Labs that run low-flow liquid chromatography into a mass spectrometer keep asking us for a small adapter. It joins an ordinary 1/16 in tube, steel or PEEK (1.588 ± 0.025 mm), to a fine capillary carried in a 0.025 in sleeve (0.635 ± 0.025 mm). That means two female ports on one axis, 10-32 and 6-32, with our own fittings for both in the pack. At 1 µl/min any pocket of liquid between the two lines smears their peaks, so the joint should add no volume. The sleeves are sold for capillaries from 0.07 to 0.52 mm.

It has to hold 250 bar of water, methanol or acetonitrile at room temperature, and go through an autoclave at 121 °C when it's empty. The samples are proteins and mustn't pick up metal. People do it up by hand at the instrument, without tools. It hangs on the lines, so keep it under 5 g, 45 mm long and 12 mm across with the fittings in. The 10-32 end must take anyone's coned fitting, and our fitting must suit anyone's port: thread 4.83 x 0.794 mm, a 40 degree cone 4.05 mm wide at 5 mm deep, then a 1.65 mm bore that ends 2 to 3.3 mm past the fitting's tip. The 6-32 thread is 3.51 x 0.794 mm, and what lies behind it is up to us.

Plan on 10,000 a year, and no more than $6 each to us, packed. We're a small plastics moulder with a lathe. Our moulds can't form a thread under 4 mm across, and one person does all the bench work.

## Design

**What pressure does to two thin lines**

I rate the adapter at 276 bar (4,000 psi), a tenth above the 250 bar asked. Pressure then pushes each line out of its port:

- 1/16 in tube: 27.6 N/mm² × π/4 × 1.588² = 55 N
- sleeve: 27.6 × π/4 × 0.635² = 8.7 N

Only friction can hold a smooth tube, so each fitting has to squeeze its line hard, by hand. I allow 400 N·mm on the large fitting, 450 at most. The sleeve needs far less grip, so the small one gets 120 N·mm, and up to 170 for the finest capillaries.

**Choices that set the layout**

| Question | Option | Result |
|---|---|---|
| What lies between the lines | A web with a 0.5 mm hole, 1 mm long | Holds 0.2 µl, which is 12 s of flow at 1 µl/min. Rejected |
| | Line ends butted together | No web. Chosen |
| How the sleeve's end is set | A fixed shoulder in front of it | Brings the web back. Rejected |
| | A removable gauge in the 10-32 port | One cheap extra piece. Chosen |
| How each line is sealed | Nut and loose ferrule | Two more pieces to mould and handle. Rejected on cost and bench time |
| | Nut with its own sealing nose | The nose twists as it seats, but there is no ferrule to lose. Chosen |
| Body material | Stainless steel | About 0.78 cm³ × 7.9 = 6 g for the body alone, and metal in the sample's reach. Rejected |
| | Polypropylene | Yields near 35 MPa, against 31 MPa in the wall. Rejected |
| | PEEK | About 100 MPa, good to 125 °C in this duty. Chosen |
| How the pieces are formed | Turned from PEEK bar | Over half of the large nut's 10 mm bar becomes chips, and every rib is cut. Rejected on cost |
| | Moulded | Ribs, cones and bores come in one shot. Chosen |

**Where the two ends meet**

The butt joint lies 11.0 mm from the 10-32 mouth, in the plane of the floor of a 1.65 mm pocket. The tube rests on that floor. A 0.68 mm guide bore, 2 mm long, brings the sleeve through from the other side until its end is flush with it.

The user screws in the gauge plug, pushes the sleeve against it and tightens the small nut. Then the plug comes out, and the tube goes in and is tightened. The plug's 40° cone lies in the port's seat and takes the thrust. Its pilot ends 11.0 mm in, so it marks the joint without pressing on the floor.

**Two lips that bite**

A nose with the same angle as its seat would bear over about 2 mm at the large end. I make the noses sharper, so that only the lip bears.

| | Large end | Small end |
|---|---|---|
| Nose in seat | 27° in 40° | 32° in 50° |
| Lip thickness | 0.23 mm | 0.21 mm |
| Overlap on diameter when tight | 0.21 mm | 0.23 mm |
| Length of overlap | 0.85 mm | 0.64 mm |
| Turn from first touch to tight | 131° | 112° |

The overlap has to take up the play before it grips. The play is 0.05 mm at nominal sizes and up to 0.12 mm with the thinnest line in the widest bore. The small lip must also shut the sleeve on its capillary.

The close bores are 1.64 mm and 0.68 mm, and only the last 1.5 mm of each nut is that tight. Behind it the bore widens toward a recess in the head, which guides the line in.

**Threads that never bottom**

The standard fixes the large cone. With the nut tight its tip is 7.97 mm deep, so the pocket's floor is 3.0 mm past it. The nut's thread reaches 4.8 mm in, and the port's runs to 5.5 mm.

The small port has 5.0 mm of tapped depth, of which 3.8 mm is full thread, and the nut's thread reaches 4.0 mm including its lead-in. A 2.7 mm hole runs on to 6.2 mm, leaving 1.2 mm beyond the tap. The heads stay clear of the body, so the cones are the only stops.

**Strength at the thin places**

- Body wall round the pocket, 7.2 mm outside: 27.6 × (3.59² + 0.825²)/(3.59² − 0.825²) = 31 MPa, a third of PEEK's strength.
- Small nut's thread core, about 2.53 mm: 16 × 170/(π × 2.53³) = 53 MPa in shear. It would twist off at about 250 N·mm.

**Grips for fingers, within 12 mm**

The large head is 9.9 mm across and 9.3 mm long. At 400 N·mm, finger and thumb each supply 400/9.9 = 40 N. Wings would ease that but break the 12 mm limit. The other hand holds the body's 8.9 mm collar. All grips have 52 fine ribs, and there are no spanner flats to invite overtightening.

The small head is 8.1 mm across with only 3.7 mm of ribs, which helps keep the torque down. A 9.3 mm head there, with two diameters of thread, would add 5.6 and 3.0 mm and make the adapter 47 mm long.

**Four moulds and two cut threads**

| Piece | Count | Material | Process | What it asks of the shape |
|---|---|---|---|---|
| Body | 1 | PEEK | Injection moulded with its 10-32 thread; 6-32 port tapped on the lathe | Parting at the collar's widest edge; 1.7° draft on the ribs, 0.5° on the barrel; walls up to 3.3 mm |
| Large nut | 1 | PEEK | Injection moulded | Thread in two slides; nose in a one-piece cavity, so no parting line crosses the seal; cored head |
| Small nut | 1 | PEEK | Injection moulded; 6-32 thread cut on the lathe | Core pin held at both ends; run-out for the thread under the head |
| Gauge plug | 1 | Acetal | Injection moulded | Thread in two slides; cone and pilot in one cavity, which fixes the length between them |

The pin for the guide bore is piloted in the pocket's core. That lines the two bores up, with 0.02 mm allowed.

Nothing is bought in. The user supplies tube, sleeve and capillary.

**Bench order**

1. Degate, deburr, wash and dry.
2. Inspect the cones and check that the bores are clear.
3. Screw in the small nut, then the large nut, both loose. Tightening without a line inside collapses the lips.
4. Pressure-test samples with tubing.
5. Pack each adapter with a gauge plug and the card named below.

**Check against the brief**

| Target | Verdict |
|---|---|
| No added volume | To be tested. There is no web, but it depends on square-cut ends. A poor butt lets liquid creep into about 0.6 µl round the tube and 0.1 µl round the sleeve |
| 250 bar | Wall met for the pressure alone, 31 MPa at 276 bar. The seats, which also carry the lips' squeeze, are to be tested. Grip missed at its worst, until the large nut has the second grip named below: I estimate 109 N on steel and 83 N on PEEK tube at 400 N·mm. The thinnest PEEK tube in the widest bore, at 340 N·mm, comes down to about 55 N, barely over the 53 N that pushes it out and short of the 80 N it must hold. The small lip's grip on the sleeve isn't worked out; it needs a pull test at 120 N·mm against the 9.4 N that pushes out the thickest one |
| Capillaries 0.07 to 0.52 mm | Missed at the fine end. I estimate the finest sleeve closes only to about 0.096 mm, so 0.07 to 0.09 mm would slip. Before release the small lip must close it at least 0.05 mm further, to about 0.046 mm, with an overlap and lip thickness still to be worked out, at a torque that stays clear of the 250 N·mm that twists the nut off. The whole range is then to be tested |
| Water, methanol, acetonitrile | Met by PEEK. Strong acids, dichloromethane, THF and DMSO are ruled out |
| Autoclave at 121 °C | Met with the nuts loose; the three PEEK pieces bear 125 °C. The gauge plug stays out |
| No metal near the sample | Met by the adapter, which has none. A steel tube still brings its own, so these samples need the PEEK one |
| Done up by hand | To be tested: 400 and 120 N·mm, with no click to say when to stop |
| Under 5 g | Met, about 2 g |
| 45 mm long, 12 mm across | Met with both nuts tight, as it hangs on the lines: 38.4 and 9.9 mm. With both backed out to their first thread it is about 47 mm long |
| Standard 10-32 port and fitting | Met: thread 4.83 x 0.794 mm, 40° cone 4.05 mm wide at 5 mm deep, and a 1.65 mm bore that ends 3.0 mm past the tip, within the 2 to 3.3 mm allowed |
| 6-32 thread | Met, 3.51 x 0.794 mm |
| No moulded thread under 4 mm | Met; both 6-32 threads are cut |
| 10,000 a year at $6, one person at the bench | Not costed. Moulding, integral noses and an acetal plug serve it, but moulds, material, lathe time and bench minutes must be priced before the design is released |

Grip is well short of three times the blow-out force, and a tube that slips at pressure can spray solvent at whoever stands there. Before release the large nut needs a second grip on the tube behind its lip, closed by hand, whose shape and torque are still to be worked out within the 45 mm and the $6. It must be pull-tested with the nut at 340 N·mm until the thinnest PEEK tube in the widest bore holds 1.5 × 53 = 80 N; three times would stretch a wide-bored one past its yield. The model doesn't have either change yet: it still lacks the large nut's second grip, and its small lip is still the one that closes too little for the finest capillaries.

Weak spots that stay open:
- Friction in the seats twists the noses, by an estimated 8° at the large end and 12° at the small, and about half of that stays. How many tightenings they bear is to be tested.
- PEEK creeps, so joints need retightening after standing or heating, and the pressure rating holds at room temperature only. A long hold at 250 bar must show how soon they need it.
- A user who tightens the small nut like the large one can twist it off. Before release its head needs a grip that slips in the fingers below 250 N·mm, whose shape is still to be worked out; the model doesn't have it yet.
- The small lip keeps some of its squeeze, so a new sleeve may jam in a used nut, which feels like reaching the gauge. Pass it through the nut off the body first; if it won't go, fit a new nut. The pack needs a card that says so.

design.py (build123d, millimetres) builds the pieces and their assembly, and ends with product, the parts list, where each made piece names the folder of its shop programs. Its other words: bodies: what moves as one, the first standing still; joints: a tree, each at 0 in the pose drawn; holds_by: the pair that keeps a setting, or hand, or load; stops: copies that meet at the end of a range; order: each copy with the way it comes from, and how far; show: about six seconds of the product at work; stands: false if it is held, hung or bolted down; comes_out: pulls right out; beside: lies by the product; yearly: how many are made in a year; spec: the ratings, loads, sizes and flows of such a product; tolerances: datums, sizes and fits that matter, by piece.

FILE: design.py
"""Finger-tight PEEK zero-dead-volume adapter: 1/16 in tube (10-32 coned) to a sleeved capillary (6-32 coned)."""
from math import pi, radians, tan

from build123d import *


# Each piece stands on its z axis: the body on its 10-32 mouth, a nut or the plug on the end face of its head.
PITCH = 0.794  # 32 threads an inch, right hand; drawn at the basic size, and made to class 2A outside and 2B inside
RIBS, RIB_DRAFT = 52, 1.7
RIB_DEPTH = 0.45  # of the ribs' spacing
MOUTH = 0.15  # countersink round a port's thread
FUNNEL_ANGLE, RECESS_DRAFT, RECESS_ROUND = 90, 1, 1  # a recess cores out each head and leads the tube in
CLOSE_L, CLOSE_ANGLE, CORE_DRAFT = 1.5, 10, 0.5  # a nut's bore narrows to a sliding fit only behind its lip

# Body
BODY_L = 21.1
BARREL_D, BARREL_ROUND = 7.2, 0.4
BARREL_DRAFT = 0.5
COLLAR_D, COLLAR_L = 8.9, 6.0
COLLAR_FRONT, COLLAR_BACK = 0.35, 0.2  # lengths of the collar's two bevels
TAPER_D, TAPER_END = 8.2, 9.2
POCKET_D, POCKET_DEPTH = 1.65, 11.0  # the two tube ends butt in the plane of the pocket's floor

# Large end: 10-32 UNF coned port and fitting, for 1/16 in tube (1.588 +/- 0.025)
LARGE_THREAD_D = 4.83
LARGE_SEAT_D, LARGE_SEAT_DEPTH, LARGE_SEAT_ANGLE = 4.05, 5.0, 40  # the standard's cone, from the thread's minor diameter
LARGE_THREAD_DEPTH = 5.5  # moulded in full form, and run on into the cone's mouth so that no fitting bottoms in it
LARGE_SQUEEZE = 0.21  # on the diameter, as drawn; the last of the torque wedges the lip a little deeper
TUBE_BORE, LARGE_LEAD_BORE = 1.64, 1.75
LARGE_OUT = 11.5  # the tight nut stands this far out of the body
LARGE_HEAD_D, LARGE_HEAD_L, LARGE_CHAMFER = 9.9, 9.3, 0.8
LARGE_HEAD_DRAFT = 0.75
LARGE_NECK_D, LARGE_NECK_L = 5.7, 0.5
LARGE_NOSE_D, LARGE_LIP_D, LARGE_NOSE_ANGLE = 3.6, 2.1, 27  # sharper than its seat, it bears over its last millimetre
LARGE_RECESS_D, LARGE_RECESS_L = 5.0, 6.0

# Small end: 6-32 UNC coned port and fitting, for a 0.025 in capillary sleeve (0.635 +/- 0.025)
SMALL_THREAD_D = 3.51  # at the full size of the 6-32 standard
SMALL_THREAD_DEPTH = 5.0  # to the tap's tip: 3.8 of full thread, and 1.5 pitches of lead
SMALL_TAP_DRILL, SMALL_HOLE_DEPTH = 2.7, 6.2  # a short funnel leads the sleeve from this hole into the seat
SMALL_SEAT_D, SMALL_SEAT_DEPTH, SMALL_SEAT_ANGLE = 2.2, 6.5, 50  # much wider than the nose, which bears at its lip only
SMALL_SQUEEZE = 0.23  # the seat's stretch, the sleeve's play, and what shuts the sleeve on its capillary
SLEEVE_BORE, SMALL_LEAD_BORE = 0.68, 0.85  # the body's guide bore is a sleeve bore too
SMALL_OUT = 5.8
SMALL_HEAD_D, SMALL_HEAD_L, SMALL_NECK_L = 8.1, 3.7, 0.85
SMALL_FACE_D, SMALL_BEVEL = 7.3, 0.15
SMALL_ENGAGED, SMALL_NOSE_D, SMALL_LIP_D, SMALL_NOSE_ANGLE = 4.0, 2.4, 1.1, 32  # a stout nose, as it carries the seat's torque
SMALL_RECESS_D, SMALL_RECESS_L = 3.6, 1.8

# Gauge plug, packed with the adapter: seated in the 10-32 port, its pilot stops the sleeve at the pocket's floor
PLUG_HEAD_D, PLUG_HEAD_L, PLUG_BEVEL = 7.0, 4.5, 0.4  # a small head, which keeps the torque low
PLUG_OUT, PILOT_D = 5.5, 1.59  # the pilot stands in for the 1/16 in tube
PLUG_RECESS_D, PLUG_RECESS_L, PLUG_CORE_D, PLUG_CORE_L = 3.6, 2.5, 1.8, 8.5  # they core out head and stem
PLUG_ASIDE = 10  # it lies this far behind the adapter's axis


def cone_length(wide, narrow, included):
    return (wide - narrow) / 2 / tan(radians(included / 2))


def drafted(d, length, draft):
    return d - 2 * length * tan(radians(draft))


# A nut is as long as it takes to wedge its lip into the seat, with thread to spare and its head clear of the body.
LARGE_NUT_L = LARGE_OUT + LARGE_SEAT_DEPTH + cone_length(LARGE_SEAT_D, LARGE_LIP_D - LARGE_SQUEEZE, LARGE_SEAT_ANGLE)
SMALL_NUT_L = SMALL_OUT + SMALL_SEAT_DEPTH + cone_length(SMALL_SEAT_D, SMALL_LIP_D - SMALL_SQUEEZE, SMALL_SEAT_ANGLE)
PLUG_L = PLUG_OUT + POCKET_DEPTH
LARGE_NOSE_L = cone_length(LARGE_NOSE_D, LARGE_LIP_D, LARGE_NOSE_ANGLE)
SMALL_NOSE_L = cone_length(SMALL_NOSE_D, SMALL_LIP_D, SMALL_NOSE_ANGLE)
LARGE_ENGAGED = LARGE_NUT_L - LARGE_NOSE_L - LARGE_OUT
LARGE_THREAD = (LARGE_HEAD_L + LARGE_NECK_L, LARGE_OUT + LARGE_ENGAGED)  # from and to, along the nut
SMALL_THREAD = (SMALL_HEAD_L + SMALL_NECK_L, SMALL_OUT + SMALL_ENGAGED)
PLUG_THREAD = (PLUG_HEAD_L, PLUG_OUT + LARGE_ENGAGED)
LARGE_RIBS_L = LARGE_HEAD_L - LARGE_CHAMFER
TAPER_START = COLLAR_L + COLLAR_BACK


def half_section(*outline):
    """The face to revolve, from corners given as (diameter, z)."""
    return Polygon(*[(d / 2, z) for d, z in outline], align=None)


def socket(thread_d, depth):
    """Corners of a port's countersink and thread."""
    return [(0, 0), (thread_d + 2 * MOUTH, 0), (thread_d, MOUTH), (thread_d, depth)]


def seat(d, start, angle, bore, depth):
    """Corners of a port's cone and of the close bore behind it."""
    return [(d, start), (bore, start + cone_length(d, bore, angle)), (bore, depth), (0, depth)]


def stem(thread_d, start, end, nose_d):
    """Corners of a male thread, with its lead-in down to the foot of the nose."""
    return [(thread_d, start), (thread_d, end - (thread_d - nose_d) / 2), (nose_d, end)]


def recess(d, length, hole_d, hole_end):
    """Corners of a head's recess, its funnel, and the drafted hole that runs on from it."""
    floor_d = drafted(d, length, RECESS_DRAFT)
    hole_from = length + cone_length(floor_d, hole_d, FUNNEL_ANGLE)
    return [(0, 0), (d, 0), (floor_d, length), (drafted(hole_d, hole_from - hole_end, CORE_DRAFT), hole_from), (hole_d, hole_end)]


def passage(recess_d, recess_l, lead_bore, close_bore, length):
    """Corners of the way through a nut: recess, funnel, lead bore and close bore."""
    lead_to = length - CLOSE_L - cone_length(lead_bore, close_bore, CLOSE_ANGLE)
    return [*recess(recess_d, recess_l, lead_bore, lead_to), (close_bore, length - CLOSE_L), (close_bore, length), (0, length)]


def grooves(d, widest_at, end, draft):
    """The square vees between the ribs of a grip that is d across at widest_at; they run from z = 0 to end."""
    depth = RIB_DEPTH * pi * d / RIBS
    run = Vector(end * tan(radians(draft)), 0, end)
    with BuildPart() as vees:
        with BuildSketch():
            with Locations((drafted(d, widest_at, draft) / 2, 0)):
                RegularPolygon(depth, 4)
        extrude(amount=run.length, dir=run)
    return PolarLocations(0, RIBS, start_angle=180 / RIBS) * vees.part


def make_body():
    front_d = drafted(COLLAR_D, COLLAR_L - COLLAR_FRONT, RIB_DRAFT)
    end_d = drafted(BARREL_D, BODY_L - TAPER_END, BARREL_DRAFT)
    seat_d = drafted(LARGE_SEAT_D, LARGE_THREAD_DEPTH - LARGE_SEAT_DEPTH, LARGE_SEAT_ANGLE / 2)
    with BuildPart() as body:
        # Collar, taper and barrel
        with BuildSketch(Plane.XZ):
            half_section((0, 0), (BARREL_D, 0), (front_d, COLLAR_FRONT), (COLLAR_D, COLLAR_L),
                         (TAPER_D, TAPER_START), (BARREL_D, TAPER_END), (end_d, BODY_L), (0, BODY_L))
        revolve(axis=Axis.Z)
        fillet(body.edges().filter_by(GeomType.CIRCLE).sort_by(Axis.Z)[-1], BARREL_ROUND)
        add(grooves(COLLAR_D, COLLAR_L, TAPER_START, RIB_DRAFT), mode=Mode.SUBTRACT)
        # 10-32 coned port, ending in the tube's pocket
        with BuildSketch(Plane.XZ):
            half_section(*socket(LARGE_THREAD_D, LARGE_THREAD_DEPTH),
                         *seat(seat_d, LARGE_THREAD_DEPTH, LARGE_SEAT_ANGLE, POCKET_D, POCKET_DEPTH))
        revolve(axis=Axis.Z, mode=Mode.SUBTRACT)
        # 6-32 coned port, whose guide bore brings the sleeve right through to the pocket
        with BuildSketch(Plane(origin=(0, 0, BODY_L), x_dir=(1, 0, 0), z_dir=(0, 1, 0))):
            half_section(*socket(SMALL_THREAD_D, SMALL_THREAD_DEPTH),
                         (SMALL_TAP_DRILL, SMALL_THREAD_DEPTH), (SMALL_TAP_DRILL, SMALL_HOLE_DEPTH),
                         *seat(SMALL_SEAT_D, SMALL_SEAT_DEPTH, SMALL_SEAT_ANGLE, SLEEVE_BORE, BODY_L - POCKET_DEPTH))
        revolve(axis=Axis.Z, mode=Mode.SUBTRACT)
    return body.part


def make_large_nut():
    end_d = drafted(LARGE_HEAD_D, LARGE_RIBS_L - LARGE_CHAMFER, LARGE_HEAD_DRAFT)
    with BuildPart() as nut:
        # Chamfered head, neck, thread and nose
        with BuildSketch(Plane.XZ):
            half_section((0, 0), (end_d - 2 * LARGE_CHAMFER, 0), (end_d, LARGE_CHAMFER), (LARGE_HEAD_D, LARGE_RIBS_L),
                         (LARGE_HEAD_D - 2 * LARGE_CHAMFER, LARGE_HEAD_L), (LARGE_NECK_D, LARGE_HEAD_L),
                         *stem(LARGE_THREAD_D, *LARGE_THREAD, LARGE_NOSE_D), (LARGE_LIP_D, LARGE_NUT_L), (0, LARGE_NUT_L))
        revolve(axis=Axis.Z)
        add(grooves(LARGE_HEAD_D, LARGE_RIBS_L, LARGE_RIBS_L, LARGE_HEAD_DRAFT), mode=Mode.SUBTRACT)
        # Recess, lead bore and tube bore
        with BuildSketch(Plane.XZ) as bore:
            half_section(*passage(LARGE_RECESS_D, LARGE_RECESS_L, LARGE_LEAD_BORE, TUBE_BORE, LARGE_NUT_L))
            fillet(bore.vertices().group_by(Axis.Y)[1], RECESS_ROUND)
        revolve(axis=Axis.Z, mode=Mode.SUBTRACT)
    return nut.part


def make_small_nut():
    end_d = drafted(SMALL_HEAD_D, SMALL_HEAD_L - SMALL_BEVEL, RIB_DRAFT)
    with BuildPart() as nut:
        # Head with its conical underside, thread and nose
        with BuildSketch(Plane.XZ):
            half_section((0, 0), (SMALL_FACE_D, 0), (end_d, SMALL_BEVEL), (SMALL_HEAD_D, SMALL_HEAD_L),
                         *stem(SMALL_THREAD_D, *SMALL_THREAD, SMALL_NOSE_D),
                         (SMALL_NOSE_D, SMALL_NUT_L - SMALL_NOSE_L), (SMALL_LIP_D, SMALL_NUT_L), (0, SMALL_NUT_L))
        revolve(axis=Axis.Z)
        add(grooves(SMALL_HEAD_D, SMALL_HEAD_L, SMALL_HEAD_L + SMALL_NECK_L, RIB_DRAFT), mode=Mode.SUBTRACT)
        # Recess, lead bore and sleeve bore
        with BuildSketch(Plane.XZ) as bore:
            half_section(*passage(SMALL_RECESS_D, SMALL_RECESS_L, SMALL_LEAD_BORE, SLEEVE_BORE, SMALL_NUT_L))
            fillet(bore.vertices().group_by(Axis.Y)[1], RECESS_ROUND)
        revolve(axis=Axis.Z, mode=Mode.SUBTRACT)
    return nut.part


def make_gauge_plug():
    end_d = drafted(PLUG_HEAD_D, PLUG_HEAD_L - PLUG_BEVEL, RIB_DRAFT)
    cone = [(d, PLUG_OUT + LARGE_SEAT_DEPTH + cone_length(LARGE_SEAT_D, d, LARGE_SEAT_ANGLE)) for d in (LARGE_NOSE_D, PILOT_D)]
    with BuildPart() as plug:
        # Head, thread, cone and pilot. The cone lies flat in the seat and takes the thrust off the pilot
        with BuildSketch(Plane.XZ):
            half_section((0, 0), (end_d - 2 * PLUG_BEVEL, 0), (end_d, PLUG_BEVEL), (PLUG_HEAD_D, PLUG_HEAD_L),
                         *stem(LARGE_THREAD_D, *PLUG_THREAD, LARGE_NOSE_D), *cone, (PILOT_D, PLUG_L), (0, PLUG_L))
        revolve(axis=Axis.Z)
        add(grooves(PLUG_HEAD_D, PLUG_HEAD_L, PLUG_HEAD_L, RIB_DRAFT), mode=Mode.SUBTRACT)
        # Recess and blind core
        with BuildSketch(Plane.XZ) as core:
            half_section(*recess(PLUG_RECESS_D, PLUG_RECESS_L, PLUG_CORE_D, PLUG_CORE_L), (0, PLUG_CORE_L + PLUG_CORE_D / 2))
            fillet(core.vertices().group_by(Axis.Y)[1], RECESS_ROUND)
        revolve(axis=Axis.Z, mode=Mode.SUBTRACT)
    return plug.part


# The adapter lies along x with both nuts tight, and the body's 10-32 mouth at x = 0.
# The lips keep their free shape and overlap the seats; in use the seats stretch and the lips close on the tubes
# The user's tube, sleeve and capillary are not drawn
AXIS_Z = LARGE_HEAD_D / 2
LARGE_END, SMALL_END = -LARGE_OUT, BODY_L + SMALL_OUT

if __name__ == "__main__":
    assembly = Compound(children=[
        Location((0, 0, AXIS_Z), (0, 90, 0)) * make_body(),  # Body-1
        Location((LARGE_END, 0, AXIS_Z), (0, 90, 0)) * make_large_nut(),  # Large nut-1
        Location((SMALL_END, 0, AXIS_Z), (0, -90, 0)) * make_small_nut(),  # Small nut-1
        Location((LARGE_END + LARGE_HEAD_L / 2, PLUG_ASIDE, PLUG_HEAD_D / 2), (-90, 0, 180)) * make_gauge_plug(),  # Gauge plug-1
    ])

# Degrees back from tight: where a lip first touches its seat, and where each nut leaves its thread
LARGE_TOUCH = -round(360 * cone_length(LARGE_SQUEEZE, 0, LARGE_SEAT_ANGLE) / PITCH)
SMALL_TOUCH = -round(360 * cone_length(SMALL_SQUEEZE, 0, SMALL_SEAT_ANGLE) / PITCH)
LARGE_OFF, SMALL_OFF = -round(360 * LARGE_ENGAGED / PITCH), -round(360 * SMALL_ENGAGED / PITCH)
LARGE_TORQUE, LARGE_TORQUE_MOST, FREE_TORQUE = 400, 450, 3  # N mm
SMALL_TORQUE, SMALL_TORQUE_MOST = 120, 170  # the most is for the finest capillaries; the 6-32 core would shear at about 250
# From a nut's end face to the butt joint: with the nut tight, and with it just started in its thread
TUBE_IN, SLEEVE_IN = POCKET_DEPTH - LARGE_END, SMALL_END - POCKET_DEPTH
TUBE_PUSH, SLEEVE_PUSH = TUBE_IN + LARGE_ENGAGED, SLEEVE_IN + SMALL_ENGAGED
TUBE_BAND, SLEEVE_BAND = [-0.025, 0.04], [-0.015, 0.045]  # the least bore passes the thickest tube or sleeve
RATED_BAR = 276  # with water at room temperature, not over the whole of range_c
PEEK = {"material": "PEEK", "finish": "#b8a391 plastic"}
LARGE_GRIP = {"joint": "large nut", "grip": "Large nut-1", "by": [["Large nut-1", "Body-1"]],
              "at": [LARGE_END + LARGE_HEAD_L / 2, -LARGE_HEAD_D / 2, AXIS_Z]}
SMALL_GRIP = {"joint": "small nut", "grip": "Small nut-1", "by": [["Small nut-1", "Body-1"]],
              "at": [SMALL_END - SMALL_HEAD_L / 2, -SMALL_HEAD_D / 2, AXIS_Z]}
PLUG = {"mate": "Gauge plug-1 in the 10-32 port", "by": ["thread friction", "plug's cone in the seat"], "source": "estimated"}
SLEEVE = {"mate": "0.025 in sleeve with capillary", "by": ["friction in the close bores", "sleeve end on the plug"],
          "source": "estimated"}
TUBE = {"mate": "1/16 in tube", "by": ["friction in the nut's lip"], "source": "estimated"}
TUBE_HOME = {**TUBE, "by": [*TUBE["by"], "tube end on the sleeve and the pocket's floor"]}


def thread(male, d, start, end):
    return {"male": male, "d": d, "pitch": PITCH, "from": [0, 0, start], "to": [0, 0, end]}


def act(name, what, *curve, source="worked"):
    return {"act": name, "from": curve[0][0], "to": curve[-1][0], "hold": "Body-1", "curve": curve, "source": source, **what}


product = {
    "name": "PEEK zero-dead-volume adapter, 10-32 coned to 6-32 coned",
    "yearly": 10000,
    "pieces": {
        "Body": {"folder": "body", **PEEK,
                 "threads": [thread(False, LARGE_THREAD_D, 0, LARGE_THREAD_DEPTH),
                             thread(False, SMALL_THREAD_D, BODY_L, BODY_L - SMALL_THREAD_DEPTH)]},
        "Large nut": {"folder": "large_nut", **PEEK, "threads": [thread(True, LARGE_THREAD_D, *LARGE_THREAD)]},
        "Small nut": {"folder": "small_nut", **PEEK, "threads": [thread(True, SMALL_THREAD_D, *SMALL_THREAD)]},
        "Gauge plug": {"folder": "gauge_plug", "material": "acetal (POM)", "finish": "white plastic",
                       "threads": [thread(True, LARGE_THREAD_D, *PLUG_THREAD)]},
    },
    "beside": ["Gauge plug-1"],
    "bodies": {"body": ["Body-1"], "large nut": ["Large nut-1"], "small nut": ["Small nut-1"]},
    # Each nut is held by the friction of its nose in the seat and of its self-locking thread.
    "joints": [
        {"name": "large nut", "type": "screw", "on": "body", "moves": "large nut", "at": [0, 0, AXIS_Z], "axis": [1, 0, 0],
         "pitch": PITCH, "range": [LARGE_OFF, 0], "comes_out": True, "holds_by": ["Large nut-1", "Body-1"]},
        {"name": "small nut", "type": "screw", "on": "body", "moves": "small nut", "at": [BODY_L, 0, AXIS_Z], "axis": [-1, 0, 0],
         "pitch": PITCH, "range": [SMALL_OFF, 0], "comes_out": True, "holds_by": ["Small nut-1", "Body-1"]},
    ],
    # A seat is no hard stop: the torque rises from first touch, and the hand ends the turn
    "stops": [{"joint": "large nut", "at": 0, "between": ["Large nut-1", "Body-1"]},
              {"joint": "small nut", "at": 0, "between": ["Small nut-1", "Body-1"]}],
    # The nuts are screwed in along these lines; the maker leaves them loose, and the user tightens them
    "order": [{"put": ["Body-1"]},
              {"put": ["Small nut-1"], "from": [1, 0, 0], "travel": 10},
              {"put": ["Large nut-1"], "from": [-1, 0, 0], "travel": 10},
              {"put": ["Gauge plug-1"], "from": [0, 0, 1], "travel": 10}],
    "show": [{"move": {"large nut": LARGE_OFF, "small nut": SMALL_OFF}, "seconds": 2},
             {"move": {"small nut": 0}, "seconds": 2},
             {"move": {"large nut": 0}, "seconds": 2}],
    "stands": False,  # it hangs on its tubing
    # The lips centre tube and sleeve in the seats. The guide bore's pin is piloted in the pocket's core, which lines the two up.
    "tolerances": {
        "Body": {"datums": [[(BARREL_D + LARGE_THREAD_D) / 4, 0, 0], [POCKET_D / 2, 0, POCKET_DEPTH - 1]],
                 "features": [{"at": [0, 0, POCKET_DEPTH - 1], "d": POCKET_D, "size": [-0.03, 0.035]},
                              {"at": [0, 0, POCKET_DEPTH + 1], "d": SLEEVE_BORE, "size": SLEEVE_BAND, "position": 0.02}]},
        "Large nut": {"features": [{"at": [0, 0, LARGE_NUT_L - 1], "d": TUBE_BORE, "size": TUBE_BAND}]},
        "Small nut": {"features": [{"at": [0, 0, SMALL_NUT_L - 1], "d": SLEEVE_BORE, "size": SLEEVE_BAND}]},
    },
    "spec": {
        "size": [SMALL_END - LARGE_END, LARGE_HEAD_D, LARGE_HEAD_D], "grams": 2,
        "mates": [["Body-1", "10-32 port"], ["Large nut-1", "10-32 fitting"], ["Gauge plug-1", "10-32 fitting"]],
        # The sample runs in the tubes, and reaches the PEEK pieces only between the two lips.
        "wetted": ["Body-1", "Large nut-1", "Small nut-1"],
        "meets": ["water", "methanol", "acetonitrile", "ethanol", "autoclave"],
        "range_c": [4, 125], "celsius": [4, 125], "bar": RATED_BAR,
        # The passage is the one that tube and sleeve fill; the liquid runs in their own, finer bores
        "flows": [{"of": "water", "bar": RATED_BAR, "in": [LARGE_END + 1, 0, AXIS_Z], "out": [SMALL_END - 1, 0, AXIS_Z],
                   "bore": 0.635}],
        "loads": [{"in": "Body-1", "bar": RATED_BAR},
                  {"joint": "large nut", "newton_metres": LARGE_TORQUE_MOST / 1000},
                  {"joint": "small nut", "newton_metres": SMALL_TORQUE_MOST / 1000}],
        "acts": [
            act("unscrew small fitting nut", SMALL_GRIP, [0, 75], [SMALL_TOUCH, FREE_TORQUE], [SMALL_OFF, FREE_TORQUE]),
            act("unscrew large fitting nut", LARGE_GRIP, [0, 300], [LARGE_TOUCH, FREE_TORQUE], [LARGE_OFF, FREE_TORQUE]),
            act("screw in gauge plug", PLUG, [LARGE_OFF, FREE_TORQUE], [-20, FREE_TORQUE], [0, 100]),
            act("push sleeved capillary in", SLEEVE, [0, 0], [SLEEVE_PUSH - 0.1, 0.1], [SLEEVE_PUSH, 1]),
            act("tighten small fitting nut", SMALL_GRIP, [SMALL_OFF, FREE_TORQUE], [SMALL_TOUCH, FREE_TORQUE],
                [SMALL_TOUCH / 2, 30], [0, SMALL_TORQUE]),
            act("unscrew gauge plug", PLUG, [0, 60], [-20, FREE_TORQUE], [LARGE_OFF, FREE_TORQUE]),
            act("push tube in", TUBE_HOME, [0, 0], [TUBE_PUSH - 0.1, 0.3], [TUBE_PUSH, 3]),
            act("tighten large fitting nut", LARGE_GRIP, [LARGE_OFF, FREE_TORQUE], [LARGE_TOUCH, FREE_TORQUE],
                [LARGE_TOUCH / 2, 80], [0, LARGE_TORQUE], source="peak from the maker's fittings chart, rise worked"),
            act("tug tube to check its grip", TUBE, [TUBE_IN, 0], [TUBE_IN - 0.05, 5]),
            act("loosen large fitting nut one turn", LARGE_GRIP, [0, 300], [LARGE_TOUCH, FREE_TORQUE], [-360, FREE_TORQUE]),
            act("pull tube out", TUBE, [TUBE_IN + PITCH, 1], [TUBE_IN - 3, 0.3], [0, 0]),
        ],
    },
}
